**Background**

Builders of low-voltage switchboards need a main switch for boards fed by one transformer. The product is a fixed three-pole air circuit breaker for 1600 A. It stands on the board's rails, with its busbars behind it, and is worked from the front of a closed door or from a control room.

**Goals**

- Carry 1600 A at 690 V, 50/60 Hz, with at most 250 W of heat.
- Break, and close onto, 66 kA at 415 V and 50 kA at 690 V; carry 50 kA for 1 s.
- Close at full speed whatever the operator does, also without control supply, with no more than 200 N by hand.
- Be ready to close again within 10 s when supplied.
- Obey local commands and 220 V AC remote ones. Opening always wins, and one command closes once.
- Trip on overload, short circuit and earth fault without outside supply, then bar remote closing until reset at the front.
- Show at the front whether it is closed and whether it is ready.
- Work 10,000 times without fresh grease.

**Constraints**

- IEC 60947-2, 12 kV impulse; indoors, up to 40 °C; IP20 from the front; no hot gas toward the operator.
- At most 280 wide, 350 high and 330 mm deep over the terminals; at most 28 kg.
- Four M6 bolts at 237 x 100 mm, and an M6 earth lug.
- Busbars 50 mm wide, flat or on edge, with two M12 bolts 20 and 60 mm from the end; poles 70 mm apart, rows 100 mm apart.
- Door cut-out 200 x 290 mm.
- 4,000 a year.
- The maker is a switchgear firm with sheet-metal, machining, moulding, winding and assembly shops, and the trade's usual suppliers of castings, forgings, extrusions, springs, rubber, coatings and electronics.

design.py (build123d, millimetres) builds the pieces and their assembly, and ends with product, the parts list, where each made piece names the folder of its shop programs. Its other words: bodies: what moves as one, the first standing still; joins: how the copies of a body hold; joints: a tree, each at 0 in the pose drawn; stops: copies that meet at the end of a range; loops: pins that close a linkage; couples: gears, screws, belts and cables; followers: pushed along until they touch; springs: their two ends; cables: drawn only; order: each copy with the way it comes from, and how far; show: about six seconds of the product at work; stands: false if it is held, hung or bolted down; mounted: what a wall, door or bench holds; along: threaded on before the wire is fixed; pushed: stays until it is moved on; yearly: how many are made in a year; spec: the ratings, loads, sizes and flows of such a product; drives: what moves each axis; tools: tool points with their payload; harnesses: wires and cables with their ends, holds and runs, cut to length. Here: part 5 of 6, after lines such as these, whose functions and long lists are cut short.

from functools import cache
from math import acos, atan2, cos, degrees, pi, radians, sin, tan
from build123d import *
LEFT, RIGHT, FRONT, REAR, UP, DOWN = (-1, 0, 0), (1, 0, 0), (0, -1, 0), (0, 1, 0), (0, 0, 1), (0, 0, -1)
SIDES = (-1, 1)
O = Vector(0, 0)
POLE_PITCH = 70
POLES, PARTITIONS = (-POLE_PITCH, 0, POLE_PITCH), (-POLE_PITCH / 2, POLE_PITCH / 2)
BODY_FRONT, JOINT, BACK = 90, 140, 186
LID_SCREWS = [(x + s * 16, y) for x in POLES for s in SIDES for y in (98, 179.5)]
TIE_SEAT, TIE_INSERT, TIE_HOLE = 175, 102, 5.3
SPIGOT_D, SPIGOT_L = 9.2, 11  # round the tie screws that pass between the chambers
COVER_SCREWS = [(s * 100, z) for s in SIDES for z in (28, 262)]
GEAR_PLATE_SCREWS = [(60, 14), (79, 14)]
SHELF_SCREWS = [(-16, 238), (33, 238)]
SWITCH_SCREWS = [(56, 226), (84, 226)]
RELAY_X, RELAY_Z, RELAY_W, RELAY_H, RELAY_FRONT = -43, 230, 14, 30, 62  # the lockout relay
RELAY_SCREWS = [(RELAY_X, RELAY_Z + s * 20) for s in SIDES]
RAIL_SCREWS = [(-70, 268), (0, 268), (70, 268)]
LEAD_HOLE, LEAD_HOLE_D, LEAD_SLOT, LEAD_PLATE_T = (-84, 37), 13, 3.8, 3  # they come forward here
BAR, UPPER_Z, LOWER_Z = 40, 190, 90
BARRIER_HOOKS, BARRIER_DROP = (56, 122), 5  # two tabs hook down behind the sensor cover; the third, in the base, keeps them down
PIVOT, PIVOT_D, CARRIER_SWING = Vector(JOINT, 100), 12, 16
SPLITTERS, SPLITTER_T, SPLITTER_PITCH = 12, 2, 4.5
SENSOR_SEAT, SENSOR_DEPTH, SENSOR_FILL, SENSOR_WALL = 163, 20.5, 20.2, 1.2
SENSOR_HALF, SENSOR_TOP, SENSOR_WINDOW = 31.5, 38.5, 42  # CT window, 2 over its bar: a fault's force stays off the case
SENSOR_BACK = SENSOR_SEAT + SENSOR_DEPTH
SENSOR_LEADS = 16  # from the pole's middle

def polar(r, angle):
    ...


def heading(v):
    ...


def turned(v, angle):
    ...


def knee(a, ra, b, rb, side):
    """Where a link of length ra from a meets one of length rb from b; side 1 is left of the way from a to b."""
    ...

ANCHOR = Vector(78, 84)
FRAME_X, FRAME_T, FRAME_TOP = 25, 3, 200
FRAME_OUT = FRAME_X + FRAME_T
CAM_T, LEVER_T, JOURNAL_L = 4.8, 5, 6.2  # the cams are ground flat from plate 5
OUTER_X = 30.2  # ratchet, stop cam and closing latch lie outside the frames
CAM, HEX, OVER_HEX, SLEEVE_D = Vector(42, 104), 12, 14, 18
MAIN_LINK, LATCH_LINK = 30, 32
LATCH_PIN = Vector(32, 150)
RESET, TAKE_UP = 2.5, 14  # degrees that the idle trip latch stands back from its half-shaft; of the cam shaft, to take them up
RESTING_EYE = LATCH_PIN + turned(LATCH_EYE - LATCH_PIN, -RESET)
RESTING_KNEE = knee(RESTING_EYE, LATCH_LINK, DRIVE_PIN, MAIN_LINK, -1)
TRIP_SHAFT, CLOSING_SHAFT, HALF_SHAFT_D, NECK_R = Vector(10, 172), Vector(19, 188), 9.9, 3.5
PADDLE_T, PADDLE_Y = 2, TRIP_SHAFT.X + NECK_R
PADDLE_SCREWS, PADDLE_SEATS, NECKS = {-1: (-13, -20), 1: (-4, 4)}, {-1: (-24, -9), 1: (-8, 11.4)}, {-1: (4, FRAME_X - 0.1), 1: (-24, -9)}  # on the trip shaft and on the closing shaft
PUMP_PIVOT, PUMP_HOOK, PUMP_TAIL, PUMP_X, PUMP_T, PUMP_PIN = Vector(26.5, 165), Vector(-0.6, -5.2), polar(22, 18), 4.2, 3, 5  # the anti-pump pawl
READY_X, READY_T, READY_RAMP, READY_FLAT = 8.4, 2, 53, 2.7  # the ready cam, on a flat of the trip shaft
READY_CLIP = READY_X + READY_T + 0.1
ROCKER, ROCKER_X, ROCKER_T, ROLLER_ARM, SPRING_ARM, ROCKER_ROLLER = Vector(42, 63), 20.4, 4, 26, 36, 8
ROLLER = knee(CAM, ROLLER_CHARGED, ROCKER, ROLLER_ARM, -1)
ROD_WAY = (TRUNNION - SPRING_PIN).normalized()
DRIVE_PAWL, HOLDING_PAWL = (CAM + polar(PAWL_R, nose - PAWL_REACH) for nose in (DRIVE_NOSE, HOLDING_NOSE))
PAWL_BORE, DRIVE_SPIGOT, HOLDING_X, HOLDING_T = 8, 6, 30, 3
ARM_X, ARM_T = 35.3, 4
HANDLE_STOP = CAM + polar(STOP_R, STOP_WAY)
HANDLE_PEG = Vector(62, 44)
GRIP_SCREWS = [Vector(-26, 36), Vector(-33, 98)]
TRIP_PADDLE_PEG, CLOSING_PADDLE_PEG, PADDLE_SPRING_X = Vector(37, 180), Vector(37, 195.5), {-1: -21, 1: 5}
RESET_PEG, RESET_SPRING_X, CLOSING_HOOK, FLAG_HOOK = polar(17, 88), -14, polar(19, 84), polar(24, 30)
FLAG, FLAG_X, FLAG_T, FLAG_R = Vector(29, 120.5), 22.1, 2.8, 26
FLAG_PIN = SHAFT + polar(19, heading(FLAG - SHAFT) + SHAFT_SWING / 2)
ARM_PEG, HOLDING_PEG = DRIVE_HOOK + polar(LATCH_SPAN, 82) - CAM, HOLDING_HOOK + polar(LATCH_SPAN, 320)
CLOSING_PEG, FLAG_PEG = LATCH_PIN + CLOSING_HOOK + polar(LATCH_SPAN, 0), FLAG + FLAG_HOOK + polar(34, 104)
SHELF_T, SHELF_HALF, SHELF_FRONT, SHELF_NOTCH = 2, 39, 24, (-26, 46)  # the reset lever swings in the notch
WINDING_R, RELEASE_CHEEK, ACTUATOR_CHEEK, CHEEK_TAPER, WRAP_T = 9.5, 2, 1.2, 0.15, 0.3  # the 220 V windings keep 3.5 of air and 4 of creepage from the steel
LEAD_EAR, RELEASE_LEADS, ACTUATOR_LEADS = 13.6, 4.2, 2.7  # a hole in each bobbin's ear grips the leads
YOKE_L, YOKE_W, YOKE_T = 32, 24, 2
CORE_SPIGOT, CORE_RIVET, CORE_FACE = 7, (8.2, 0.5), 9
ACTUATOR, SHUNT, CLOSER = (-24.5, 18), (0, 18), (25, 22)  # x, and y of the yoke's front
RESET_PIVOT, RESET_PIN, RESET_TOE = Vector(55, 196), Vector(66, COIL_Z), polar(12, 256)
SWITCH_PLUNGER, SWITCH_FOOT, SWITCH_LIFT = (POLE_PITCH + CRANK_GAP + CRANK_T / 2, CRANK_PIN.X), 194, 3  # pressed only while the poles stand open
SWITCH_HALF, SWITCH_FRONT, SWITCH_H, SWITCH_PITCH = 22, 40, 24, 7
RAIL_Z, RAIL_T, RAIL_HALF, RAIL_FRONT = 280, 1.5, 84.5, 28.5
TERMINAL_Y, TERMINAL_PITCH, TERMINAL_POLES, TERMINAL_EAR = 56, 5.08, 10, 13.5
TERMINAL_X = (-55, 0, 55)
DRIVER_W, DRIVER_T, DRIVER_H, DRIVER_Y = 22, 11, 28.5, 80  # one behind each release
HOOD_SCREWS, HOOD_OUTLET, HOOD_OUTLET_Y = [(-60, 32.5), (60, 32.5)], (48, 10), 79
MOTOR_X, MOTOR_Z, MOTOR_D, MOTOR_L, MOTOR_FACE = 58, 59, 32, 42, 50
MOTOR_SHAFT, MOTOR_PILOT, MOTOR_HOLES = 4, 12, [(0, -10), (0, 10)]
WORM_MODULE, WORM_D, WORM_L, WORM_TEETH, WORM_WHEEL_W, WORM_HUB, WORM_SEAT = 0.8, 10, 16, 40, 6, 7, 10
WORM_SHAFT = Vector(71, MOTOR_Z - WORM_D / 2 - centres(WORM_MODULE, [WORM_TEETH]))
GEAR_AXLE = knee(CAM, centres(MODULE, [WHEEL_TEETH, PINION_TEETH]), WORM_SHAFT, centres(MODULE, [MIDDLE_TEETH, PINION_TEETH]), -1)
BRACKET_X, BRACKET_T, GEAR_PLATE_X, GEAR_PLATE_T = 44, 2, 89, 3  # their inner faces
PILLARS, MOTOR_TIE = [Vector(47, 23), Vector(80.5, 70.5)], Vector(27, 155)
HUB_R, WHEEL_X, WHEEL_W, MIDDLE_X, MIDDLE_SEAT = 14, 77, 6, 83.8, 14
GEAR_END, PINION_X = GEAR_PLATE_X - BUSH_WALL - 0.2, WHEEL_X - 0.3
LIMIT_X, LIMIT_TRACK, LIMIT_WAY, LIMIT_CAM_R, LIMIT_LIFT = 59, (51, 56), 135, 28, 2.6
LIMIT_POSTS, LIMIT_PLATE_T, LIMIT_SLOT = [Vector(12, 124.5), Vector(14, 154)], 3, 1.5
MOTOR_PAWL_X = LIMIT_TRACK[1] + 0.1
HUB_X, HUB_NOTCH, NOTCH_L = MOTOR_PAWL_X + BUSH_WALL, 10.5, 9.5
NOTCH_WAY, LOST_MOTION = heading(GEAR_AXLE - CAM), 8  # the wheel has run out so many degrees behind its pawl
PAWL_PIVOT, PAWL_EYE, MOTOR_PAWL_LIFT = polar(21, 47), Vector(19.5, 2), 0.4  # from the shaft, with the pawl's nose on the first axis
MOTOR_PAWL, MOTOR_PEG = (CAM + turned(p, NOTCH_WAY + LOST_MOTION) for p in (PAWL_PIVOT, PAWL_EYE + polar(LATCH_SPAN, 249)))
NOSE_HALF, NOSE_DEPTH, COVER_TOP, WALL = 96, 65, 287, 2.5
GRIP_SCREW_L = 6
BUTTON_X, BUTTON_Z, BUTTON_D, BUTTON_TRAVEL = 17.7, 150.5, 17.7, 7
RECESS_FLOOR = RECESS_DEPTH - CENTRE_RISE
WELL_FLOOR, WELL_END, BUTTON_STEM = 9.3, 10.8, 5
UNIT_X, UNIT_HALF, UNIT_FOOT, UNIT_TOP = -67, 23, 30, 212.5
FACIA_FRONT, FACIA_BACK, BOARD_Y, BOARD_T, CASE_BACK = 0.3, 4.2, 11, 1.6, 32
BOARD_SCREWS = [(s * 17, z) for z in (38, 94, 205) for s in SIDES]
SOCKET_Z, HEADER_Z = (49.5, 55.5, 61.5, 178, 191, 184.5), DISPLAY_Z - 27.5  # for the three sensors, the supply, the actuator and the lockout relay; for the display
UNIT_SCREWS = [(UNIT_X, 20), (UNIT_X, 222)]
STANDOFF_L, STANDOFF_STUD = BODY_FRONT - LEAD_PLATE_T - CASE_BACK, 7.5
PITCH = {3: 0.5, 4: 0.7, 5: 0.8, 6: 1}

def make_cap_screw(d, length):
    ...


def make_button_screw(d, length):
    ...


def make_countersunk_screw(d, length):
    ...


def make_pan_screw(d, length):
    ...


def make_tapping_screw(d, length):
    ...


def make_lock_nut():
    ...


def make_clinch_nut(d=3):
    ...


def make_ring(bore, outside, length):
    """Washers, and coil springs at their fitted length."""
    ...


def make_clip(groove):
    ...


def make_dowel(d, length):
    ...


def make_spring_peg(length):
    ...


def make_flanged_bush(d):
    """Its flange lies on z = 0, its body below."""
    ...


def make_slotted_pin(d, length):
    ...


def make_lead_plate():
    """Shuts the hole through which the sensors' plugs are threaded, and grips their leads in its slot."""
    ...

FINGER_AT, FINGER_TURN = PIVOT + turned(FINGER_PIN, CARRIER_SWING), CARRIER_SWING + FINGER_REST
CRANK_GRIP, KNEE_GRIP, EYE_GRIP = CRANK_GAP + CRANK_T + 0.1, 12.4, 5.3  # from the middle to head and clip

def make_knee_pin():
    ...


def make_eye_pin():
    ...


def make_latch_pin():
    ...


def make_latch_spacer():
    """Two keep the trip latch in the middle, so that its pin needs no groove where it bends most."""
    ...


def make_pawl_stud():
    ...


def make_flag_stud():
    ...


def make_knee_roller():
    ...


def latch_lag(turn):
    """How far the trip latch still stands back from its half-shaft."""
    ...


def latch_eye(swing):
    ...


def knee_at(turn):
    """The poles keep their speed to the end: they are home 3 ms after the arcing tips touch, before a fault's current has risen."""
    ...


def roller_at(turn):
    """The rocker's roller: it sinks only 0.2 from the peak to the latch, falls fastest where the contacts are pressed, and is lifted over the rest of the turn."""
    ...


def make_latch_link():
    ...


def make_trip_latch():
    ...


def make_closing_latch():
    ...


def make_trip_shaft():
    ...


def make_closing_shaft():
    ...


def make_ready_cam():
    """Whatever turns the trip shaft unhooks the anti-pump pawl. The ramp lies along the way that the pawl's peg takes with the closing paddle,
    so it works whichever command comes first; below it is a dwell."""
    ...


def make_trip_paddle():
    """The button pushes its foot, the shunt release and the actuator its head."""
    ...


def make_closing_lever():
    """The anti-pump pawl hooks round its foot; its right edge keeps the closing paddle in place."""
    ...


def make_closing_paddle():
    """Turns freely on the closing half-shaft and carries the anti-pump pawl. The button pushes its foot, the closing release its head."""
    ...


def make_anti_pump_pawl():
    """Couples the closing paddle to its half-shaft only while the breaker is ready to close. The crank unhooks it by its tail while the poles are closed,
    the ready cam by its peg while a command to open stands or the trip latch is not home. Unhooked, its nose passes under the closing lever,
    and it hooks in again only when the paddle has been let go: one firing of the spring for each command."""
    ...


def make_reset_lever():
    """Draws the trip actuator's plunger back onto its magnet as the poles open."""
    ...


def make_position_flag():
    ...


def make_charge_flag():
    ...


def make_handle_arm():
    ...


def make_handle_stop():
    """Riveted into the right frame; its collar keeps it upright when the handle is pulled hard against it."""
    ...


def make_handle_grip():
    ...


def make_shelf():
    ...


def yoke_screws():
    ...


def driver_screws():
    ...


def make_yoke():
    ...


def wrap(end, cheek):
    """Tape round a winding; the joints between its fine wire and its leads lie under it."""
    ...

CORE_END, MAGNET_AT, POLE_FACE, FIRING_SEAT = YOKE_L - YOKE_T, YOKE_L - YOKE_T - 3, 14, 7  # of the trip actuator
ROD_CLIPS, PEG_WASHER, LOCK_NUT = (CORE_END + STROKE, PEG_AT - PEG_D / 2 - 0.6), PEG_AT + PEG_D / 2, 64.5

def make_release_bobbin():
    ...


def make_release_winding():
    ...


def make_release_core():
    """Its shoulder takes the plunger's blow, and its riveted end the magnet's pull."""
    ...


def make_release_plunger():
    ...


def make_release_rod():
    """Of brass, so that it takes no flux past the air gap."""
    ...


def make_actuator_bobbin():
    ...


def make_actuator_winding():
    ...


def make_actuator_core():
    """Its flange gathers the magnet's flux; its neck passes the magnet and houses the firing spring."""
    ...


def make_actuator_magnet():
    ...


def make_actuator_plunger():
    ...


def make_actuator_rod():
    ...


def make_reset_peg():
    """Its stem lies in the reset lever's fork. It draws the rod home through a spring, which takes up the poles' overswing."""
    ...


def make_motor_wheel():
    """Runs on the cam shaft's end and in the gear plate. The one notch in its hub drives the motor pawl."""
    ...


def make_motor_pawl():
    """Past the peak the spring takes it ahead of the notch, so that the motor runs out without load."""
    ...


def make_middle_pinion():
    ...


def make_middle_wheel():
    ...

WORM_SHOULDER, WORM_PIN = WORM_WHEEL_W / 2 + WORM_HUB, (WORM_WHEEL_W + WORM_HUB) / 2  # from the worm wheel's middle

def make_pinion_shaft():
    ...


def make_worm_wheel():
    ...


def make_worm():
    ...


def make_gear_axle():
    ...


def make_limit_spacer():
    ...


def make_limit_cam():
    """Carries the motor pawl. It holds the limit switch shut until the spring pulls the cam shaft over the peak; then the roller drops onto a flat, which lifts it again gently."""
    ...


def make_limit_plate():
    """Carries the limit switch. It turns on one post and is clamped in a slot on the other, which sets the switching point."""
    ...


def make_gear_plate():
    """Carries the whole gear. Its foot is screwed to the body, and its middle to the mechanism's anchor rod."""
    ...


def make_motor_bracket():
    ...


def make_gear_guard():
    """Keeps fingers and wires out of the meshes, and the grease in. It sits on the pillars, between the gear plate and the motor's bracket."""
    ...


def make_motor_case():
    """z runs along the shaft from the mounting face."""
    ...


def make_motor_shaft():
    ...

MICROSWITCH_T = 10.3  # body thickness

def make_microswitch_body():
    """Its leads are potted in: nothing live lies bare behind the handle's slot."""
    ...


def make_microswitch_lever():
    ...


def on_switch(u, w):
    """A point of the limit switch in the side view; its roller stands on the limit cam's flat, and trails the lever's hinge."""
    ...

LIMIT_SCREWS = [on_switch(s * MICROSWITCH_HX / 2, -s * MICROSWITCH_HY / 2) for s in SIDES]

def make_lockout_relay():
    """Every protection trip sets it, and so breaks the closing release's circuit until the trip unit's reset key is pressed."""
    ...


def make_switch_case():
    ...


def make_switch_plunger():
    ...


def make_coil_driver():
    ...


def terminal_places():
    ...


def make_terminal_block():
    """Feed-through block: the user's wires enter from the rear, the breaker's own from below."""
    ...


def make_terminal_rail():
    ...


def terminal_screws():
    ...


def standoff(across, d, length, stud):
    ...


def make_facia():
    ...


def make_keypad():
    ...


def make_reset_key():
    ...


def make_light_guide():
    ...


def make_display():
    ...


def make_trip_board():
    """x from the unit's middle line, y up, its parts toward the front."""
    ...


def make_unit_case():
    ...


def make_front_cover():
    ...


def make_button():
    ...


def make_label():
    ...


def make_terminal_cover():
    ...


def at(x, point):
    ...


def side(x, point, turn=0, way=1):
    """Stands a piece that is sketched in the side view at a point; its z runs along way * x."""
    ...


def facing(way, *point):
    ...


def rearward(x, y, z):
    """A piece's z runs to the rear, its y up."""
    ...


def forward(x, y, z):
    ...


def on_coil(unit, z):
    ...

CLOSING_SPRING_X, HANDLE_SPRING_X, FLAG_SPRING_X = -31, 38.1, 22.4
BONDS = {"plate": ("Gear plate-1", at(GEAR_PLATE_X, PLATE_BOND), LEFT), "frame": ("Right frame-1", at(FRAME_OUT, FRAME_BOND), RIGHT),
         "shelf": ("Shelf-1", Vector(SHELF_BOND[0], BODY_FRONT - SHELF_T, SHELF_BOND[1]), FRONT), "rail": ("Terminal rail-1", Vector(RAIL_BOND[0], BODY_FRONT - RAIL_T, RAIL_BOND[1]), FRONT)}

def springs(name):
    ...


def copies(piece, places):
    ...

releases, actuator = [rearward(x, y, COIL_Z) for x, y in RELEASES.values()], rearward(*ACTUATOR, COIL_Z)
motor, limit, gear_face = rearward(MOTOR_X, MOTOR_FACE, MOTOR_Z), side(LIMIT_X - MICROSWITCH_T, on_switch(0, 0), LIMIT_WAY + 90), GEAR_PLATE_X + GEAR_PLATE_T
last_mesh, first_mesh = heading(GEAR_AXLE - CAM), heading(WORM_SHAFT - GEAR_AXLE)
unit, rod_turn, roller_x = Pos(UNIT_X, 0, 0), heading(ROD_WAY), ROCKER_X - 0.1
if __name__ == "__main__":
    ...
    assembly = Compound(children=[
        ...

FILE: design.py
        *copies(make_latch_link(), [side(x, RESTING_KNEE, heading(RESTING_EYE - RESTING_KNEE)) for x in (0.1 - EYE_GRIP, EYE_GRIP - 3.1)]),  # Latch link
        side(-5, (RESTING_KNEE + RESTING_EYE) / 2) * make_dowel(4, 10),  # Link tie
        *copies(make_knee_roller(), [side(s * EYE_GRIP, RESTING_KNEE, way=s) for s in SIDES]),  # Knee roller
        side(-KNEE_GRIP, RESTING_KNEE) * make_knee_pin(),  # Knee pin
        side(-EYE_GRIP, RESTING_EYE) * make_eye_pin(),  # Eye pin
        side(-2, LATCH_PIN, -RESET) * make_trip_latch(),  # Trip latch
        side(-OUTER_X - LEVER_T, LATCH_PIN) * make_closing_latch(),  # Closing latch
        side(0, LATCH_PIN) * make_latch_pin(),  # Latch pin
        side(-FRAME_OUT - 0.2, LATCH_PIN, way=-1) * make_ring(8.4, 16, 1.6),  # Latch washer
        *copies(make_latch_spacer(), [side(s * (FRAME_X - 0.1), LATCH_PIN, way=-s) for s in SIDES]),  # Latch spacer
        *copies(make_clip(6), [side(FRAME_OUT + 0.15, LATCH_PIN), side(HOLDING_X + HOLDING_T + 0.15, HOLDING_PAWL), side(READY_CLIP + 0.05, TRIP_SHAFT)]),  # Latch clip
        side(0, TRIP_SHAFT) * make_trip_shaft(),  # Trip shaft
        side(READY_X, TRIP_SHAFT) * make_ready_cam(),  # Ready cam
        side(0, CLOSING_SHAFT) * make_closing_shaft(),  # Closing shaft
        *copies(make_clip(8), [side(-FRAME_OUT - 1.15, CLOSING_SHAFT), side(FRAME_OUT + 0.15, ROCKER)] + [side(s * (FRAME_X - 1.15), ANCHOR, 180, s) for s in SIDES]),  # Shaft clip
        Pos(0, PADDLE_Y, 0) * make_trip_paddle(),  # Trip paddle
        Pos(0, PADDLE_Y, 0) * make_closing_lever(),  # Closing lever
        make_closing_paddle(),  # Closing paddle
        side(PUMP_X, PUMP_PIVOT) * make_anti_pump_pawl(),  # Anti-pump pawl
        side(PUMP_X - 0.5, PUMP_PIVOT) * make_ring(4.8, 9.5, 0.4),  # Pawl retainer
        *copies(make_pan_screw(3, 8), [facing(REAR, x, PADDLE_Y + PADDLE_T, TRIP_SHAFT.Y) for x in PADDLE_SCREWS[-1]] + [facing(FRONT, x, PADDLE_Y, CLOSING_SHAFT.Y) for x in PADDLE_SCREWS[1]]),  # Paddle screw
        side(-FRAME_OUT - 0.1 - LEVER_T, RESET_PIVOT) * make_reset_lever(),  # Reset lever
        side(-FLAG_X, FLAG) * make_position_flag(),  # Position flag
        side(FLAG_X, FLAG) * make_charge_flag(),  # Charge flag
        *copies(make_flag_stud(), [side(s * FRAME_X, FLAG, way=-s) for s in SIDES]),  # Flag stud
        side(ARM_X, CAM) * make_handle_arm(),  # Handle arm
        side(ARM_X, CAM) * make_handle_grip(),  # Handle grip
        *copies(make_button_screw(4, GRIP_SCREW_L), [side(ARM_X + GRIP_SCREW_L, CAM + p) for p in GRIP_SCREWS]),  # Grip screw
        side(FRAME_X, HANDLE_STOP) * make_handle_stop(),  # Handle stop
        *copies(make_spring_peg(8), [side(x - 6 * way, p, way=way) for x, p, way in ((OUTER_X + LEVER_T / 2, CAM + ARM_PEG, -1), (HOLDING_X + HOLDING_T / 2, HOLDING_PEG, 1), (CLOSING_SPRING_X, CLOSING_PEG, -1), (PADDLE_SPRING_X[-1], TRIP_PADDLE_PEG, 1), (MOTOR_PAWL_X + LEVER_T / 2, MOTOR_PEG, 1), (FLAG_SPRING_X, FLAG_PEG, -1))]),  # Spring peg
        side(HANDLE_SPRING_X - 14, HANDLE_PEG) * make_spring_peg(16),  # Long spring peg
        side(RESET_SPRING_X + 16, LATCH_PIN + turned(RESET_PEG, -RESET), way=-1) * make_spring_peg(18),  # Latch peg
        side(PADDLE_SPRING_X[1] + 23, CLOSING_PADDLE_PEG, way=-1) * make_spring_peg(25),  # Lever peg
        *springs("Handle spring"),  # Handle spring
        *springs("Reset spring"),  # Reset spring
        *springs("Flag spring"),  # Flag spring
        *springs("Latch spring"),  # Latch spring
        *springs("Closing latch spring"),  # Closing latch spring
        *springs("Pawl spring"),  # Pawl spring
        *springs("Paddle spring"),  # Paddle spring

        make_shelf(),  # Shelf
        *copies(make_yoke(), releases + [actuator * Pos(0, 0, YOKE_L) * Rot(Y=180)]),  # Yoke
        *copies(make_clinch_nut(), [Pos(x, y, FRAME_TOP + SHELF_T + YOKE_T) for x, y in yoke_screws()]),  # Yoke nut
        *copies(make_pan_screw(3, 6), [facing(DOWN, x, y, FRAME_TOP) for x, y in yoke_screws() + driver_screws()]),  # Yoke screw
        *copies(make_release_bobbin(), releases),  # Release bobbin
        *copies(make_release_winding(), releases),  # Release winding
        *copies(wrap(YOKE_L - YOKE_T, RELEASE_CHEEK), releases),  # Release wrap
        *copies(make_release_core(), releases),  # Release core
        *copies(make_release_plunger(), releases),  # Release plunger
        *copies(make_release_rod(), releases),  # Release rod
        *springs("Return spring"),  # Return spring
        Pos(SHUNT[0], DRIVER_Y, FRAME_TOP + SHELF_T) * make_coil_driver(),  # Shunt driver
        Pos(CLOSER[0], DRIVER_Y, FRAME_TOP + SHELF_T) * make_coil_driver(),  # Closing driver
        *copies(make_clip(2.3), [place * Pos(0, 0, -CORE_RIVET[1] - 0.6) for place in releases] + [actuator * Pos(0, 0, z) for z in ROD_CLIPS]),  # Plunger clip
        actuator * Rot(Z=-90) * make_actuator_bobbin(),  # Actuator bobbin
        actuator * make_actuator_winding(),  # Actuator winding
        actuator * wrap(MAGNET_AT - 2, ACTUATOR_CHEEK),  # Actuator wrap
        actuator * make_actuator_core(),  # Actuator core
        actuator * Pos(0, 0, MAGNET_AT) * make_actuator_magnet(),  # Actuator magnet
        actuator * make_actuator_plunger(),  # Actuator plunger
        actuator * make_actuator_rod(),  # Actuator rod
        side(ACTUATOR[0], RESET_PIN, way=-1) * make_reset_peg(),  # Reset peg
        actuator * Pos(0, 0, PEG_WASHER) * make_ring(3.2, 6, 0.5),  # Peg washer
        *springs("Overtravel spring"),  # Overtravel spring
        actuator * Pos(0, 0, LOCK_NUT) * make_lock_nut(),  # Lock nut
        *springs("Firing spring"),  # Firing spring
        make_switch_case(),  # Auxiliary switch
        make_switch_plunger(),  # Auxiliary plunger
        make_lockout_relay(),  # Lockout relay
        make_terminal_rail(),  # Terminal rail
        *copies(make_clinch_nut(), [facing(DOWN, x, y, RAIL_Z) for x, y in terminal_screws() + HOOD_SCREWS]),  # Rail nut
        *copies(make_terminal_block(), [Pos(x, TERMINAL_Y, RAIL_Z + RAIL_T) for x in TERMINAL_X]),  # Terminal block
        *copies(make_pan_screw(3, 6), [Pos(x, y, RAIL_Z + RAIL_T + 2.5) for x, y in terminal_screws()] + [Pos(x, y, RAIL_Z + RAIL_T + 2) for x, y in HOOD_SCREWS]),  # Terminal screw
        *copies(make_tapping_screw(4.2, 13), [facing(FRONT, x, BODY_FRONT - t, z) for t, places in ((GEAR_PLATE_T, GEAR_PLATE_SCREWS), (SHELF_T, SHELF_SCREWS), (3, SWITCH_SCREWS), (RAIL_T, RAIL_SCREWS), (2, RELAY_SCREWS)) for x, z in places]),  # Fixing screw

        make_gear_plate(),  # Gear plate
        make_motor_bracket(),  # Motor bracket
        make_gear_guard(),  # Gear guard
        *copies(standoff(7, 4, GEAR_PLATE_X - BRACKET_X, 0), [side(BRACKET_X, p) for p in PILLARS]),  # Gear pillar
        *copies(make_countersunk_screw(4, 8), [side(gear_face, p) for p in (*PILLARS, GEAR_AXLE, ANCHOR)]),  # Gear screw
        *copies(make_button_screw(4, 8), [side(BRACKET_X - BRACKET_T, p, way=-1) for p in PILLARS]),  # Bracket screw
        motor * make_motor_case(),  # Motor case
        motor * make_motor_shaft(),  # Motor output
        *copies(make_pan_screw(3, 6), [motor * Pos(*p, BRACKET_T) for p in MOTOR_HOLES]),  # Motor screw
        rearward(MOTOR_X, WORM_SHAFT.X, MOTOR_Z) * Rot(Z=WORM_TEETH * (first_mesh - 90) - 90) * make_worm(),  # Worm
        side(MOTOR_X, WORM_SHAFT, first_mesh) * make_worm_wheel(),  # Worm wheel
        side(0, WORM_SHAFT, first_mesh) * make_pinion_shaft(),  # Pinion shaft
        side(MOTOR_X + WORM_PIN, WORM_SHAFT + polar(8, first_mesh), first_mesh) * Rot(Y=90) * make_slotted_pin(3, 16),  # Cross pin
        *copies(make_flanged_bush(6), [side(BRACKET_X, WORM_SHAFT), side(GEAR_PLATE_X, WORM_SHAFT, way=-1)]),  # Pinion bush
        side(0, GEAR_AXLE) * make_gear_axle(),  # Gear axle
        side(0, GEAR_AXLE, last_mesh) * make_middle_pinion(),  # Middle pinion
        side(MIDDLE_X, GEAR_AXLE, first_mesh) * make_middle_wheel(),  # Middle wheel
        side(PINION_X - 0.85, GEAR_AXLE) * make_clip(6),  # Axle clip
        side(0, CAM, last_mesh) * make_motor_wheel(),  # Motor wheel
        *copies(make_flanged_bush(10), [side(x, CAM, way=-1) for x in (GEAR_PLATE_X, HUB_X)]),  # Wheel bush
        side(MOTOR_PAWL_X, MOTOR_PAWL, NOTCH_WAY + LOST_MOTION + MOTOR_PAWL_LIFT) * make_motor_pawl(),  # Motor pawl
        side(LIMIT_TRACK[1], MOTOR_PAWL) * make_pawl_stud(),  # Pawl stud
        side(LIMIT_TRACK[0], CAM, way=-1) * make_limit_spacer(),  # Limit spacer
        side(LIMIT_TRACK[0], CAM) * make_limit_cam(),  # Limit cam
        limit * make_microswitch_body(),  # Limit switch
        limit * make_microswitch_lever(),  # Limit lever
        side(LIMIT_X, O) * make_limit_plate(),  # Limit plate
        *copies(make_pan_screw(3, 8), [side(LIMIT_X, p, way=-1) for p in LIMIT_POSTS]),  # Setting screw
        *copies(standoff(5, 3, GEAR_PLATE_X - LIMIT_X - LIMIT_PLATE_T, 0), [side(LIMIT_X + LIMIT_PLATE_T, p) for p in LIMIT_POSTS]),  # Limit post
        *copies(make_countersunk_screw(3, 8), [side(gear_face, p) for p in LIMIT_POSTS]),  # Post screw
        *copies(make_pan_screw(3, 16), [side(LIMIT_X - MICROSWITCH_T, p, way=-1) for p in LIMIT_SCREWS]),  # Limit screw

        unit * make_facia(),  # Facia
        unit * make_keypad(),  # Keypad
        unit * make_reset_key(),  # Reset key
        unit * make_light_guide(),  # Light guide
        unit * make_display(),  # Display
        forward(UNIT_X, BOARD_Y + BOARD_T, 0) * make_trip_board(),  # Trip board
        unit * make_unit_case(),  # Trip unit case
        *copies(make_tapping_screw(2.9, 9.5), [facing(REAR, UNIT_X + x, BOARD_Y + BOARD_T + 1.5, z) for x, z in BOARD_SCREWS]),  # Board screw
        forward(0, BODY_FRONT, 0) * make_lead_plate(),  # Lead plate
        *copies(standoff(7, 4, STANDOFF_L, STANDOFF_STUD), [facing(FRONT, x, CASE_BACK + STANDOFF_L, z) for x, z in UNIT_SCREWS]),  # Standoff
        *copies(make_pan_screw(4, 10), [facing(FRONT, x, CASE_BACK - 2, z) for x, z in UNIT_SCREWS]),  # Trip unit screw

        make_front_cover(),  # Front cover
        rearward(-BUTTON_X, 0, BUTTON_Z) * make_button(),  # Open button
        rearward(BUTTON_X, 0, BUTTON_Z) * make_button(),  # Close button
        *springs("Button spring"),  # Button spring
        *copies(make_ring(4.8, 9.5, 0.4), [rearward(s * BUTTON_X, WELL_END, BUTTON_Z) for s in SIDES]),  # Button retainer
        forward(0, RECESS_FLOOR, 0) * make_label(),  # Label
        *copies(make_cap_screw(3, 30), [facing(FRONT, x, NOSE_DEPTH, z) for x, z in COVER_SCREWS]),  # Cover screw
        make_terminal_cover(),  # Terminal cover
    ])


# ======== Product
BLACK, GREY, ZINC, HARD = "#262626 plastic", "#d9d7d9 plastic", "zinc steel", "blackened steel"
COPPER, MILD, SHEET, CASE, FREE = "copper ETP", "mild steel S235", "steel DC01", "case-hardening steel 16MnCr5", "free-cutting steel 11SMnPb30"


def made(material, finish, *names, **more):
    return {name: {"folder": name.lower().replace(" ", "_").replace("-", "_"), "material": material, "finish": finish, **more} for name in names}


def bought(what, finish, material, grams, **more):
    return {"bought": what, "finish": finish, "material": material, "grams": grams, **more}


def thread(d, start, end, male=False):
    return {"male": male, "d": d, "pitch": PITCH[d], "from": start, "to": end}


def n(name, *numbers):
    """Names of copies."""
    return [f"{name}-{k}" for k in numbers or (1,)]


def run(name, count, block=0):
    """Names of count copies in a row, such as those of one pole."""
    return n(name, *range(block * count + 1, (block + 1) * count + 1))


def one(*names):
    return [f"{name}-1" for name in names]


def put(names, way, travel=30):
    return {"put": names, "from": way, "travel": travel}


def laid(names, how):
    return {"put": names, "in_place": how}


def group(name, first, *steps):
    return {"group": name, "steps": [{"put": [first]}, *steps]}


def joined(kind, host, names):
    return [[name, host, kind] for name in names]


def hinge(body, point, low, high, on="frame", x=0, **more):
    return {"name": body, "type": "hinge", "on": on, "moves": body, "at": at(x, point), "axis": RIGHT, **({} if low is None else {"range": [low, high]}), **more}


def slide(body, point, way, low, high, on="frame", **more):
    return {"name": body, "type": "slide", "on": on, "moves": body, "at": point, "axis": way, "range": [low, high], **more}


def follower(joint, toward, *between):
    return {"joint": joint, "between": between, "toward": toward}


def stop(joint, value, *between):
    return {"joint": joint, "at": value, "between": between}


def toggle_pose(swing, place):
    """The trip latch swung so far past its half-shaft, and the knee at a place."""
    return {"trip latch": swing + RESET, "latch links": heading(place - latch_eye(swing)) - swing - RESET - heading(RESTING_KNEE - RESTING_EYE)}


def cam_pose(turn):
    """Where the cams put the rocker and the toggle, with the trip latch held."""
    rocker = turned(roller_at(turn) + CAM - ROCKER, -heading(ROLLER - ROCKER))
    return {"cam shaft": turn, "rocker": heading(rocker), **toggle_pose(-latch_lag(turn), knee_at(turn) + CAM)}


def latch_pose(swing, centre, reach, side):
    """The toggle with the trip latch swung out; its knee keeps its reach from the cam's dwell, or from the open pole shaft."""
    return toggle_pose(swing, knee(latch_eye(swing), LATCH_LINK, centre, reach, side))


def glide(pose, start, end, steps, seconds):
    return [{"move": pose(start + (end - start) * k / steps), "seconds": seconds / steps, "steady": True} for k in range(1, steps + 1)]


def pole_steps(p):
    """Contacts of one pole: brazed and welded first, then the carrier goes over the fingers."""
    k, off = p + 1, at(0, polar(-1, CARRIER_SWING))
    fingers = zip(run("Main finger", 6, p) + n("Arcing finger", k), run("Main tip", 6, p) + n("Arcing tip", k))
    tipped = [step for a, b in fingers for step in (group(f"tipped {a}", a, put([b], at(0, polar(1, FINGER_TURN)))), put([f"@tipped {a}"], FRONT, 40))]
    return [
        group(f"fixed contact {k}", f"Upper conductor-{k}", put(n("Fixed contact", k) + n("Fixed arcing tip", k), FRONT), put(n("Rear runner", k), FRONT), put(run("Runner screw", 2, p), FRONT)),
        put([f"@fixed contact {k}"], FRONT, 60), put(run("Upper screw", 2, p), REAR),
        group(f"moving contact {k}", f"Lower conductor-{k}", put(n("Braid", k), FRONT, 40), *tipped,
              group(f"sprung carrier {k}", f"Carrier-{k}", put(run("Contact spring", 6, p) + n("Contact spring", 19 + p) + n("Spring shield", k), -off, 40), put(n("Pole link", k), off), put(n("Lug pin", k), RIGHT, 45)),
              put([f"@sprung carrier {k}"], off, 70), put(n("Finger pin", k), RIGHT, 65)),
        put([f"@moving contact {k}"], FRONT, 60), put(run("Lower screw", 2, p), REAR, 40),
    ]


def sensor_steps(k):
    return [group(f"sensor {k}", f"Sensor case-{k}",
                  group(f"measuring coil {k}", f"Coil former-{k}", laid(n("Measuring winding", k), "wound")), put([f"@measuring coil {k}"], REAR),
                  group(f"supply coil {k}", f"Supply bobbin-{k}", laid(n("Supply winding", k), "wound"), put(n("Sensor yoke", k), RIGHT, 60), put(n("Sensor core", k), FRONT)), put([f"@supply coil {k}"], REAR),
                  laid(n("Sensor potting", k), "poured")), put([f"@sensor {k}"], REAR)]


def chute_steps(p):
    return [group(f"chute {p + 1}", f"Chute cheek-{2 * p + 1}", put(run("Splitter plate", SPLITTERS - 1, p) + n("Front runner", p + 1), RIGHT), put(n("Chute cheek", 2 * p + 2), RIGHT)), put([f"@chute {p + 1}"], UP, 120)]


def roller_steps(roller, bearing, way):
    return [group(f"lined {roller}", roller, put(n("Needle bearing", bearing), way)), put([f"@lined {roller}"], way)]


def bond_steps(k, *path):
    return [{"put": names, "path": path} for names in (n("Serrated washer", k + 4), n("Bond screw", k))]


def release_steps(k):
    return [group(f"release {k}", f"Yoke-{k}", put(run("Yoke nut", 2, k - 1), UP), group(f"release coil {k}", f"Release bobbin-{k}", laid(n("Release winding", k), "wound"), laid(n("Release wrap", k), "wound")), put([f"@release coil {k}"], UP),
                  put(n("Release core", k), REAR, 40), put(n("Return spring", k), REAR),
                  group(f"armature {k}", f"Release plunger-{k}", put(n("Release rod", k), FRONT)), put([f"@armature {k}"], REAR, 55), put(n("Plunger clip", k), RIGHT)), put([f"@release {k}"], UP, 50)]


MECHANISM_STEPS = [
    put(n("Spring peg", 2, 6) + one("Long spring peg", "Lever peg", "Handle stop", "Holding stud"), RIGHT), put(n("Bearing outer ring", 2) + n("Bearing inner ring", 2), RIGHT),
    put(one("Holding pawl"), RIGHT), put(n("Latch clip", 2), FRONT),
    put(one("Charge flag"), LEFT), put(n("Flag stud", 2), LEFT), laid(one("Flag spring"), "opened"),
    put(run("Frame spacer", 2) + one("Buffer rod", "Stop rod"), LEFT), put(one("Buffer"), LEFT, 45), put(n("Spacer screw", 3, 4), RIGHT),
    group("interlock", "Trip shaft-1", put(one("Ready cam"), RIGHT), put(n("Latch clip", 3), FRONT), put(one("Closing paddle"), RIGHT), put(one("Anti-pump pawl"), LEFT), put(one("Pawl retainer"), LEFT)),
    put(["@interlock"], LEFT, 70), put(one("Closing shaft"), RIGHT, 100),
    group("spring unit", "Spring rod-1", put(one("Spring pin"), LEFT, 40), put(n("Spring seat", 1), at(0, ROD_WAY), 110), put(one("Closing spring"), at(0, ROD_WAY), 110), put(n("Spring seat", 2), at(0, ROD_WAY), 60), put(one("Trunnion"), at(0, ROD_WAY), 50),
          put(one("Cage washer"), at(0, ROD_WAY)), put(one("Cage screw"), at(0, ROD_WAY)),  # in a press; from here on the spring is caged
          *[step for k, way, back in ((1, LEFT, RIGHT), (2, RIGHT, LEFT)) for step in (group(f"rocker side {k}", f"Rocker plate-{k}", put(n("Rocker stud", k), back), *roller_steps(f"Rocker roller-{k}", k, back), put(n("Pin clip", k + 5), FRONT)), put([f"@rocker side {k}"], way))]),
    group("toggle", "Trip latch-1", put(one("Latch peg", "Latch link"), LEFT), put(one("Main link", "Link tie"), RIGHT), put(n("Latch link", 2), RIGHT), put(one("Eye pin"), LEFT),
          *roller_steps("Knee roller-1", 3, LEFT), *roller_steps("Knee roller-2", 4, RIGHT), put(one("Knee pin"), LEFT, 35), put(n("Pin clip", 4, 5), FRONT, 60),
          put(n("Latch spacer", 1), LEFT), put(n("Latch spacer", 2), RIGHT)),  # on a short slave pin, which the latch pin pushes out
    group("cams", "Cam shaft-1", put(one("Middle spacer"), LEFT, 55),
          *[put(n(name, k), way, 75) for name in ("Drive cam", "Cam spacer", "Charging cam") for k, way in ((1, LEFT), (2, RIGHT))], put(one("End spacer"), LEFT), put(one("Flag cam"), RIGHT, 65),
          put(["@spring unit"], DOWN, 60), put(["@toggle"], at(0, (RESTING_KNEE - CAM).normalized()), 70)),
    put(["@cams"], LEFT, 115), put(n("Bearing sleeve", 2), RIGHT, 60),
    group("left side", "Left frame-1", put(n("Spring peg", 3, 4) + one("Reset lever"), LEFT), put(one("Stud"), LEFT), put(one("Position flag"), RIGHT), put(n("Flag stud", 1), RIGHT),
          put(one("Bearing outer ring", "Bearing inner ring"), LEFT)),
    put(["@left side"], LEFT, 40), put(n("Spacer screw", 1, 2) + n("Bearing sleeve", 1), LEFT), put(run("Rocker shim", 2), at(0, polar(1, 155)), 55),
    put(one("Rocker pin", "Anchor rod"), LEFT, 140), put(n("Shaft clip", 2), FRONT, 50), put(n("Shaft clip", 3, 4), REAR),
    put(one("Shaft clip"), FRONT), put(one("Latch washer"), LEFT), put(one("Closing latch"), LEFT), put(one("Latch pin"), LEFT, 75), put(one("Latch clip"), FRONT, 40),
    put(one("Closing lever"), UP, 80), put(one("Trip paddle"), UP, 70), {"put": n("Paddle screw", 1, 2), "path": [[0, 14, 0], [0, 0, 8], [0, 5, 7], [0, 0, 40]]}, put(n("Paddle screw", 3, 4), FRONT),
    put(one("Stop cam"), LEFT), put(n("Cam shaft clip", 1), FRONT, 55), put(one("Ratchet"), RIGHT, 55),
    group("charging handle", "Handle arm-1", put(one("Drive pawl") + n("Spring peg", 1), LEFT), put(one("Drive stud"), LEFT)), put(["@charging handle"], RIGHT, 55),
    put(one("Journal sleeve"), RIGHT, 50), put(n("Cam shaft clip", 2), FRONT, 55), put(one("Handle grip"), RIGHT, 50), put(run("Grip screw", 2), RIGHT),
    laid(one("Handle spring", "Reset spring", "Closing latch spring", "Pawl spring") + run("Latch spring", 2) + run("Paddle spring", 2), "opened"),
    group("releases", "Shelf-1", put(n("Bond nut", 1), REAR), *release_steps(1), *release_steps(2),
          group("actuator", "Yoke-3", put(run("Yoke nut", 2, 2), UP), group("actuator coil", "Actuator bobbin-1", laid(one("Actuator winding"), "wound"), laid(one("Actuator wrap"), "wound"), put(one("Actuator core"), REAR), put(one("Actuator magnet"), REAR)), put(["@actuator coil"], UP),
                put(one("Firing spring"), FRONT, 40), group("striker", "Actuator plunger-1", put(one("Actuator rod"), REAR)), put(["@striker"], FRONT, 60), put(n("Plunger clip", 3, 4), RIGHT),
                *[put(one(name), REAR) for name in ("Reset peg", "Peg washer", "Overtravel spring", "Lock nut")]),
          put(["@actuator"], UP, 50), put(one("Shunt driver", "Closing driver"), UP, 50), put(run("Yoke screw", 10), DOWN)),
    put(["@releases"], at(0, (RESET_PIN - RESET_PIVOT).normalized()), 40),
]

GEAR_STEPS = [
    put(one("Wheel bush", "Gear axle") + n("Pinion bush", 2) + run("Gear pillar", 2) + run("Limit post", 2), LEFT), put(run("Gear screw", 3) + run("Post screw", 2), RIGHT),
    group("middle gear", "Middle pinion-1", put(one("Middle wheel"), RIGHT)), put(["@middle gear"], LEFT), put(one("Axle clip"), FRONT),
    group("bushed wheel", "Motor wheel-1", put(n("Wheel bush", 2), LEFT)), put(["@bushed wheel"], LEFT, 55), put(one("Gear guard"), LEFT, 55),
    group("worm shaft", "Pinion shaft-1", put(one("Worm wheel"), LEFT), put(one("Cross pin"), at(0, (WORM_SHAFT - GEAR_AXLE).normalized()))), put(["@worm shaft"], LEFT, 55),
    put(one("Limit plate"), LEFT), put(run("Setting screw", 2), LEFT), put(one("Limit switch", "Limit lever"), LEFT), put(run("Limit screw", 2), LEFT),
    {"group": "motor", "steps": [{"put": one("Motor case", "Motor output")}, put(one("Worm"), REAR), put(one("Motor bracket"), REAR, 40), put(run("Motor screw", 2), REAR, 40), put(n("Pinion bush", 1), RIGHT, 40)]},
    put(["@motor"], LEFT, 40), put(run("Bracket screw", 2), LEFT),
]

FRONT_LID_INSERTS, REAR_LID_INSERTS = (n("Insert M4", *range(first, len(LID_SCREWS) + 3, 2)) for first in (3, 4))

ORDER = [
    {"put": one("Rear base")}, put(n("Insert M6", 6) + n("Insert M5", 12), LEFT), put(n("Insert M6", 8) + n("Insert M5", 14), RIGHT), put(REAR_LID_INSERTS, UP),
    *[step for p in range(3) for step in pole_steps(p)],
    group("front half", "Front frame-1", put(run("Insert M6", 4) + run("Insert M5", 10) + run("Insert M4", 2) + run("Insert M3", 4), FRONT), put(FRONT_LID_INSERTS, UP),
          put(n("Insert M6", 5) + n("Insert M5", 11), LEFT), put(n("Insert M6", 7) + n("Insert M5", 13), RIGHT), put(run("Stop pad", 6), REAR, 60)),
    {"put": ["@front half"], "path": [[0, -SPIGOT_L - 0.2, 0], [0, -1, 4], [0, -80, 0]]}, put(run("Tie screw", 6), REAR, 100),
    *[step for k in (1, 2, 3) for step in sensor_steps(k)],
    group("welded shaft", "Pole shaft-1", put(n("Pole crank", 3), LEFT, 90), put(n("Pole crank", 4), RIGHT, 90), put(one("Flag lever"), LEFT, 70), put(one("Interlock lever"), LEFT, 60),
          put(n("Pole crank", 2), LEFT), put(n("Pole crank", 1), LEFT), put(n("Pole crank", 5), RIGHT), put(n("Pole crank", 6), RIGHT),
          put(one("Flag pin"), LEFT, 60), put(run("Spring bush", 2), FRONT), put(n("Link pin", 1), LEFT, 22), put(n("Link pin", 3), RIGHT, 22), put(n("Pin clip", 1, 3), FRONT)),
    put(["@welded shaft"], FRONT), put(run("Bearing cap", 2), FRONT), put(run("Cap screw", 4), FRONT, 45), put(run("Crank pin", 2), LEFT, 21), put(n("Crank pin", 3), RIGHT, 21), put(run("Crank clip", 3), FRONT),
    group("mechanism", "Right frame-1", *MECHANISM_STEPS), {"put": ["@mechanism"], "path": [at(0, (FLAG - FLAG_PIN).normalized() * 2.8), [0, -150, 0]]}, put(run("Frame screw", 4), FRONT, 100),
    {"put": n("Link pin", 2), "path": [[-48, 0, 0], [0, -70, 0]]}, put(n("Pin clip", 2), FRONT, 7),
    put(n("Earth strap", 1), LEFT, 70), put(n("Earth strap", 2), RIGHT, 70), put(run("Serrated washer", 2), FRONT, 15), *[{"put": n("Earth screw", k), "path": [[0, -8, 0], [s * 45, 0, 0], [0, -90, 0]]} for k, s in enumerate(SIDES, 1)],
    group("pawl carrier", "Limit cam-1", put(one("Motor pawl") + n("Spring peg", 5), RIGHT), put(one("Pawl stud"), RIGHT), laid(n("Latch spring", 3), "opened")),
    put(one("Limit spacer"), RIGHT, 70), {"put": ["@pawl carrier"], "path": [[12, 0, 0], [0, -80, 0]]},
    group("charging gear", "Gear plate-1", *GEAR_STEPS), {"put": ["@charging gear"], "path": [[8, 0, 0], [0, 0, -1], [0, -100, 0]]}, put(n("Gear screw", 4), RIGHT), put(n("Fixing screw", 1, 2), FRONT, 100),
    laid(run("Opening spring", 2), "opened"), *bond_steps(1, [-6, 0, 0], [0, 0, 30], [0, -60, 0]), *bond_steps(2, [18, 0, 0], [0, 0, 40], [0, -100, 0]),
    put(one("Auxiliary switch", "Auxiliary plunger"), FRONT, 100), put(n("Fixing screw", 5, 6), FRONT, 100),

    put(n("Fixing screw", 3, 4), FRONT, 100), {"put": one("Lockout relay"), "path": [[0, -5, 0], [0, 0, 30], [0, -80, 0]]}, put(n("Fixing screw", 10, 11), FRONT, 100),
    group("terminals", "Terminal rail-1", put(run("Rail nut", 8), DOWN), put(n("Bond nut", 2), REAR), put(run("Terminal block", 3), UP), put(run("Terminal screw", 6), UP)), put(["@terminals"], FRONT, 100), put(n("Fixing screw", 7, 8, 9), FRONT, 100),
    *bond_steps(3, [0, -100, 0]), *bond_steps(4, [0, -100, 0]), put(one("Lead plate"), FRONT), put(run("Standoff", 2), FRONT, 100),
    group("trip unit", "Facia-1", put(one("Keypad", "Reset key", "Light guide", "Display"), REAR), put(one("Trip board"), REAR), put(one("Trip unit case"), REAR), put(run("Board screw", 6), REAR, 35)),
    put(["@trip unit"], FRONT, 40), put(run("Trip unit screw", 2), FRONT, 45),
    group("barriers", "Sensor cover-1", {"put": run("Phase barrier", 2), "path": [[0, 0, BARRIER_DROP], [0, 20, 0]]}), put(["@barriers"], REAR), put(run("Sensor cover screw", 6), REAR),
    put(one("Left side plate"), LEFT), put(run("Side screw", 2) + run("Upper side screw", 2), LEFT),
    put(one("Right side plate"), RIGHT), put(run("Side screw", 2, 1) + run("Upper side screw", 2, 1), RIGHT),
    *[{"put": names, "path": [[-s * 7, 0, 0], [0, -90, 0]]} for k, s in enumerate(SIDES, 1) for names in (n("Serrated washer", k + 2), n("Strap screw", k))],
    *[step for p in range(3) for step in chute_steps(p)],
    put(run("Diffuser", 3), UP), put(run("Screen", 3), UP), put(run("Filter", 3), UP), put(run("Chute lid", 3), UP), put(run("Lid screw", 12), UP),
    put(run("Terminal adapter", 6), REAR), put(run("Conical washer", 24), REAR, 100), put(run("Adapter screw", 24), REAR, 110),
    group("cover", "Front cover-1", put(run("Button spring", 2) + one("Label"), FRONT), put(one("Open button", "Close button"), FRONT), put(run("Button retainer", 2), REAR, 85)),
    put(["@cover"], FRONT, 100), put(run("Cover screw", 4), FRONT, 105), put(one("Terminal cover"), UP), put(n("Terminal screw", 7, 8), UP),
]


def poles_of(block, first, count):
    """The end of a harness at count poles of a terminal block, from below."""
    x = TERMINAL_X[block - 1] + terminal_places()[first - 1] + (count - 1) * TERMINAL_PITCH / 2
    return {"on": f"Terminal block-{block}", "by": "ferrule", "at": (x, TERMINAL_Y, RAIL_Z + RAIL_T - 9), "out": DOWN, "row": RIGHT, "pitch": TERMINAL_PITCH}


def coil_end(tape, unit, out):
    """A coil's leads come from under its wrap, and run along it to the bobbin's ear."""
    return {"on": tape, "by": "lead", "at": on_coil(unit, 8) + Vector(out) * (WINDING_R + WRAP_T), "out": Vector(out) + Vector(REAR) * 2, "row": Vector(out).cross(Vector(REAR)), "pitch": 2.2}


def coil_ear(bobbin, unit, z, out):
    return {"ear": {"by": bobbin, "at": on_coil(unit, z) + Vector(out) * LEAD_EAR, "along": REAR}}


def relay_leads(hand):
    """The coils' leads leave the lockout relay on its left, the contact's on its right."""
    return {"on": "Lockout relay-1", "by": "lead", "at": (RELAY_X + hand * RELAY_W / 2, RELAY_FRONT + 8, RELAY_Z + hand * 8), "out": (hand, 0, 0), "row": REAR, "pitch": 3}


def wires(a, b, size, amps, nets, colours):
    """Pin to pin, in the order of the nets."""
    return [[net, f"{a}.{k}", f"{b}.{k}", f"{size} {colour}", amps] for k, (net, colour) in enumerate(zip(nets, colours), 1)]


def driver_leads(name, unit, way):
    """Two of a coil driver's leads: to its coil from the front, to the terminals from the top."""
    top = FRAME_TOP + SHELF_T + DRIVER_H
    return {"on": f"{name} driver-1", "by": "lead", "at": (unit[0], DRIVER_Y - 3, top) if way == UP else (unit[0], DRIVER_Y - DRIVER_T / 2, top - 2), "out": way, "row": RIGHT, "pitch": 4}


def earth_lug(name, out):
    on, point, way = BONDS[name]
    return {"on": on, "by": "ring M4", "at": point, "out": out, "row": way}


def socket(k):
    return {"board": "Trip board-1", "ref": f"J{k}", "after": "@trip unit"}


DUCT_Y, DUCT_Z = 179, 33
SIGNALS = [f"S{k}{pole}" for k in range(1, 7) for pole in (1, 2, 4) if (k, pole) != (6, 1)]  # the last two contacts share their common
HARNESSES = [
    {"name": "Sensors", "after": "@trip unit",
     "ends": {**{f"s{k}": {"on": f"Sensor potting-{k}", "by": "lead", "at": (x + SENSOR_LEADS, SENSOR_BACK - 2.3, LOWER_Z - SENSOR_HALF + SENSOR_WALL), "out": DOWN, "row": RIGHT, "pitch": 1.4} for k, x in enumerate(POLES, 1)},
              **{f"j{k}": {**socket(k), "keyed": "by the colour of the wires"} for k in (1, 2, 3)}},
     "holds": {"middle": {"at": (2, DUCT_Y, DUCT_Z), "along": LEFT}, "left": {"at": (-68, DUCT_Y, DUCT_Z + 2), "along": LEFT},
               "duct": {"by": "tape", "on": "Rear base-1", "at": (-20, TIE_SEAT + 2.5, DUCT_Z), "along": LEFT},
               "plate": {"by": "Lead plate-1", "at": (LEAD_HOLE[0], BODY_FRONT - LEAD_PLATE_T / 2, LEAD_HOLE[1]), "along": FRONT}, "fan": {"at": (UNIT_X, 48, SOCKET_Z[1]), "along": FRONT}},
     "runs": [["s3", 105, (70, DUCT_Y, DUCT_Z), "middle"], ["s2", 33, "middle"], ["middle", 23, "duct", 50, "left"], ["s1", 31, "left"],
              ["left", 104, (LEAD_HOLE[0], 168, LEAD_HOLE[1]), "plate", 56, "fan"], *[["fan", 32, f"j{k}"] for k in (1, 2, 3)]],
     "wires": [wire for k, colour in enumerate(("brown", "black", "grey"), 1) for wire in wires(f"s{k}", f"j{k}", "AWG26", 0.15, (f"CT{k}A", f"CT{k}B", f"COIL{k}", "MID"), (colour, colour, "white", "blue"))]},
    {"name": "Actuator", "after": "@trip unit", "ends": {"coil": coil_end("Actuator wrap-1", ACTUATOR, LEFT), "unit": socket(5)},
     "holds": coil_ear("Actuator bobbin-1", ACTUATOR, MAGNET_AT - 2 - ACTUATOR_CHEEK / 2, LEFT),
     "runs": [["coil", 18, "ear", 66, (-52, 50, 210), (UNIT_X + 2, 38, 194), "unit"]], "wires": wires("coil", "unit", "AWG26", 0.03, ("STORE", "FIRE"), ("red", "black"))},
    {"name": "Lockout", "after": "@trip unit", "ends": {"relay": relay_leads(-1), "unit": socket(7)},
     "runs": [["relay", 82, (-58, 66, 205), (UNIT_X + 2, 45, SOCKET_Z[5]), "unit"]], "wires": wires("relay", "unit", "AWG26", 0.03, ("KEEP", "SET", "UNSET"), ("red", "black", "violet"))},
    {"name": "Trip supply", "after": "Trip unit screw-2", "ends": {"unit": socket(4), "row": poles_of(1, 1, 5)},
     "holds": {"post": {"tie": "Standoff-2", "at": (UNIT_X - 5.8, 46, UNIT_SCREWS[1][1]), "along": REAR}},
     "runs": [["unit", 62, (UNIT_X - 5, 35, 188), "post", 54, "row"]], "wires": wires("unit", "row", "AWG24", 0.3, ("+24V", "GND", "BUS_A", "BUS_B", "ALARM"), ("red", "blue", "white", "green", "orange"))},
    *[{"name": f"{name} coil", "after": "Trip unit screw-2", "ends": {"coil": coil_end(f"Release wrap-{k}", unit, UP), "driver": driver_leads(name, unit, FRONT)},
       "holds": coil_ear(f"Release bobbin-{k}", unit, CORE_END - RELEASE_CHEEK / 2, UP), "runs": [["coil", 23, "ear", tail, "driver"]],
       "wires": wires("coil", "driver", "0.5 mm2", 0.15, (f"L{k}A", f"L{k}B"), ("red", "black"))} for k, name, unit, tail in ((1, "Shunt", SHUNT, 29), (2, "Closing", CLOSER, 25))],
    {"name": "Shunt release", "after": "Trip unit screw-2", "ends": {"driver": driver_leads("Shunt", SHUNT, UP), "row": poles_of(1, 7, 2)},
     "runs": [["driver", 70, "row"]], "wires": wires("driver", "row", "0.5 mm2", 0.15, ("Y1A", "Y1B"), ("black", "blue"))},
    {"name": "Closing release", "after": "Trip unit screw-2", "ends": {"driver": driver_leads("Closing", CLOSER, UP), "relay": relay_leads(1), "row": poles_of(1, 9, 2)},
     "holds": {"fork": {"at": (-8, 58, 254), "along": RIGHT}}, "runs": [["row", 35, "fork", 50, "driver"], ["relay", 37, "fork"]],
     "wires": [["Y2A", "row.1", "relay.1", "0.5 mm2 black", 0.15], ["Y2K", "relay.2", "driver.1", "0.5 mm2 brown", 0.15], ["Y2B", "row.2", "driver.2", "0.5 mm2 blue", 0.15]]},
    *[{"name": f"Signals {block - 1}", "after": "Trip unit screw-2",
       "ends": {"switch": {"on": "Auxiliary switch-1", "by": "lead", "at": (POLE_PITCH, y, SWITCH_FOOT + SWITCH_H), "out": UP, "row": RIGHT, "pitch": 3.5}, "row": poles_of(block, 1, len(nets))},
       "runs": [["switch", length, "row"]], "wires": wires("switch", "row", "0.75 mm2", 3, nets, ["grey"] * len(nets))} for block, y, length, nets in ((2, 72, 100, SIGNALS[:10]), (3, 52, 60, SIGNALS[10:]))],
    {"name": "Motor", "after": "Trip unit screw-2",
     "ends": {"motor": {"on": "Motor case-1", "by": "lead", "at": (MOTOR_X + 8, MOTOR_FACE - MOTOR_L + 4, MOTOR_Z + 14), "out": UP, "row": REAR, "pitch": 2.5}, "row": poles_of(3, 8, 3),
              "limit": {"on": "Limit switch-1", "by": "lead", "at": at(LIMIT_X, on_switch(0, -4)), "out": RIGHT, "row": at(0, polar(1, LIMIT_WAY - 90)), "pitch": 2.5}},
     "holds": {"pad": {"by": "tape", "on": "Auxiliary switch-1", "at": (87, 38, SWITCH_FOOT + 12), "along": UP},
               "plate": {"tie": "Gear plate-1", "at": at(GEAR_PLATE_X - 2.2, MOTOR_TIE), "along": UP},
               "fork": {"at": (74, 19, 144), "along": LEFT},
               "post": {"by": "tape", "on": "Limit post-1", "at": at(MOTOR_X + 9, LIMIT_POSTS[0] + Vector(5, 0)), "along": UP}},
     "runs": [["row", 75, "pad", 56, "plate", 25, "fork", 23, "post", 56, "motor"], ["fork", 15, "limit"]],
     "wires": [["M1", "row.2", "limit.1", "0.5 mm2 brown", 0.3], ["RUN", "limit.2", "motor.1", "0.5 mm2 black", 0.3], ["M2", "row.3", "motor.2", "0.5 mm2 blue", 0.3],
               ["CHARGED", "row.1", "limit.3", "0.5 mm2 grey", 0.3]]},
    {"name": "Earth", "after": "Fixing screw-2",
     "ends": {"frame": earth_lug("frame", FRONT), "plate": earth_lug("plate", UP), "rail": {**earth_lug("rail", (-1, 0, -1)), "after": "Fixing screw-9"}, "shelf": earth_lug("shelf", UP)},
     "holds": {"pad": {"by": "tape", "on": "Auxiliary switch-1", "at": (60, 38.5, SWITCH_FOOT + 12), "along": UP, "after": "Fixing screw-6"}},
     "runs": [["frame", 95, "plate"], ["plate", 62, "pad", 110, (52, 42, 236), (26, 70, 240), "rail"], ["rail", 33, "shelf"]],
     "wires": [["PE", f"{a}.1", f"{b}.1", "0.75 mm2 green-yellow"] for a, b in (("frame", "plate"), ("plate", "rail"), ("rail", "shelf"))]},
]

MOTOR = "permanent-magnet motor 32 x 42 with rectifier and ball bearings, 220 V 40 W, 45 mN m at 4600 rpm, short duty"
LIMIT = "lever microswitch V3, roller lever 25 mm, changeover, 5 A 250 V, sealed, with leads"
BEARING = "flanged ball bearing F6903-2Z C3, 17 x 30 x 7, 2.55 kN static"
AUXILIARY = "auxiliary switch block, 6 changeover contacts 6 A 250 V, with leads"
PIECES = {
    **made("SMC", BLACK, "Rear base", "Front frame", "Sensor cover", "Carrier", "Pole link", "Chute lid"),
    **made("sintered steel", "steel", "Bearing cap"),
    **made(MILD, ZINC, "Left side plate", "Right side plate", "Left frame", "Right frame", "Pole crank", "Interlock lever", "Flag lever", "Rear runner", "Reset lever", "Gear plate", "Limit plate"),
    **made("structural steel S355", ZINC, "Pole shaft", "Rocker plate", "Main link", "Latch link", "Limit cam"),
    **made("structural steel S355", HARD, "Handle arm"),
    **made(SHEET, ZINC, "Splitter plate", "Front runner", set=True),
    **made(SHEET, ZINC, "Trip paddle", "Closing lever", "Ready cam", "Shelf", "Yoke", "Terminal rail", "Earth strap"),
    **made(SHEET, HARD, "Motor bracket"),
    **made(COPPER, "silver", "Upper conductor", "Lower conductor", "Terminal adapter"),
    **made(COPPER, "copper", "Main finger", "Arcing finger"),
    **made("silver contact AgNi", "silver", "Main tip"),
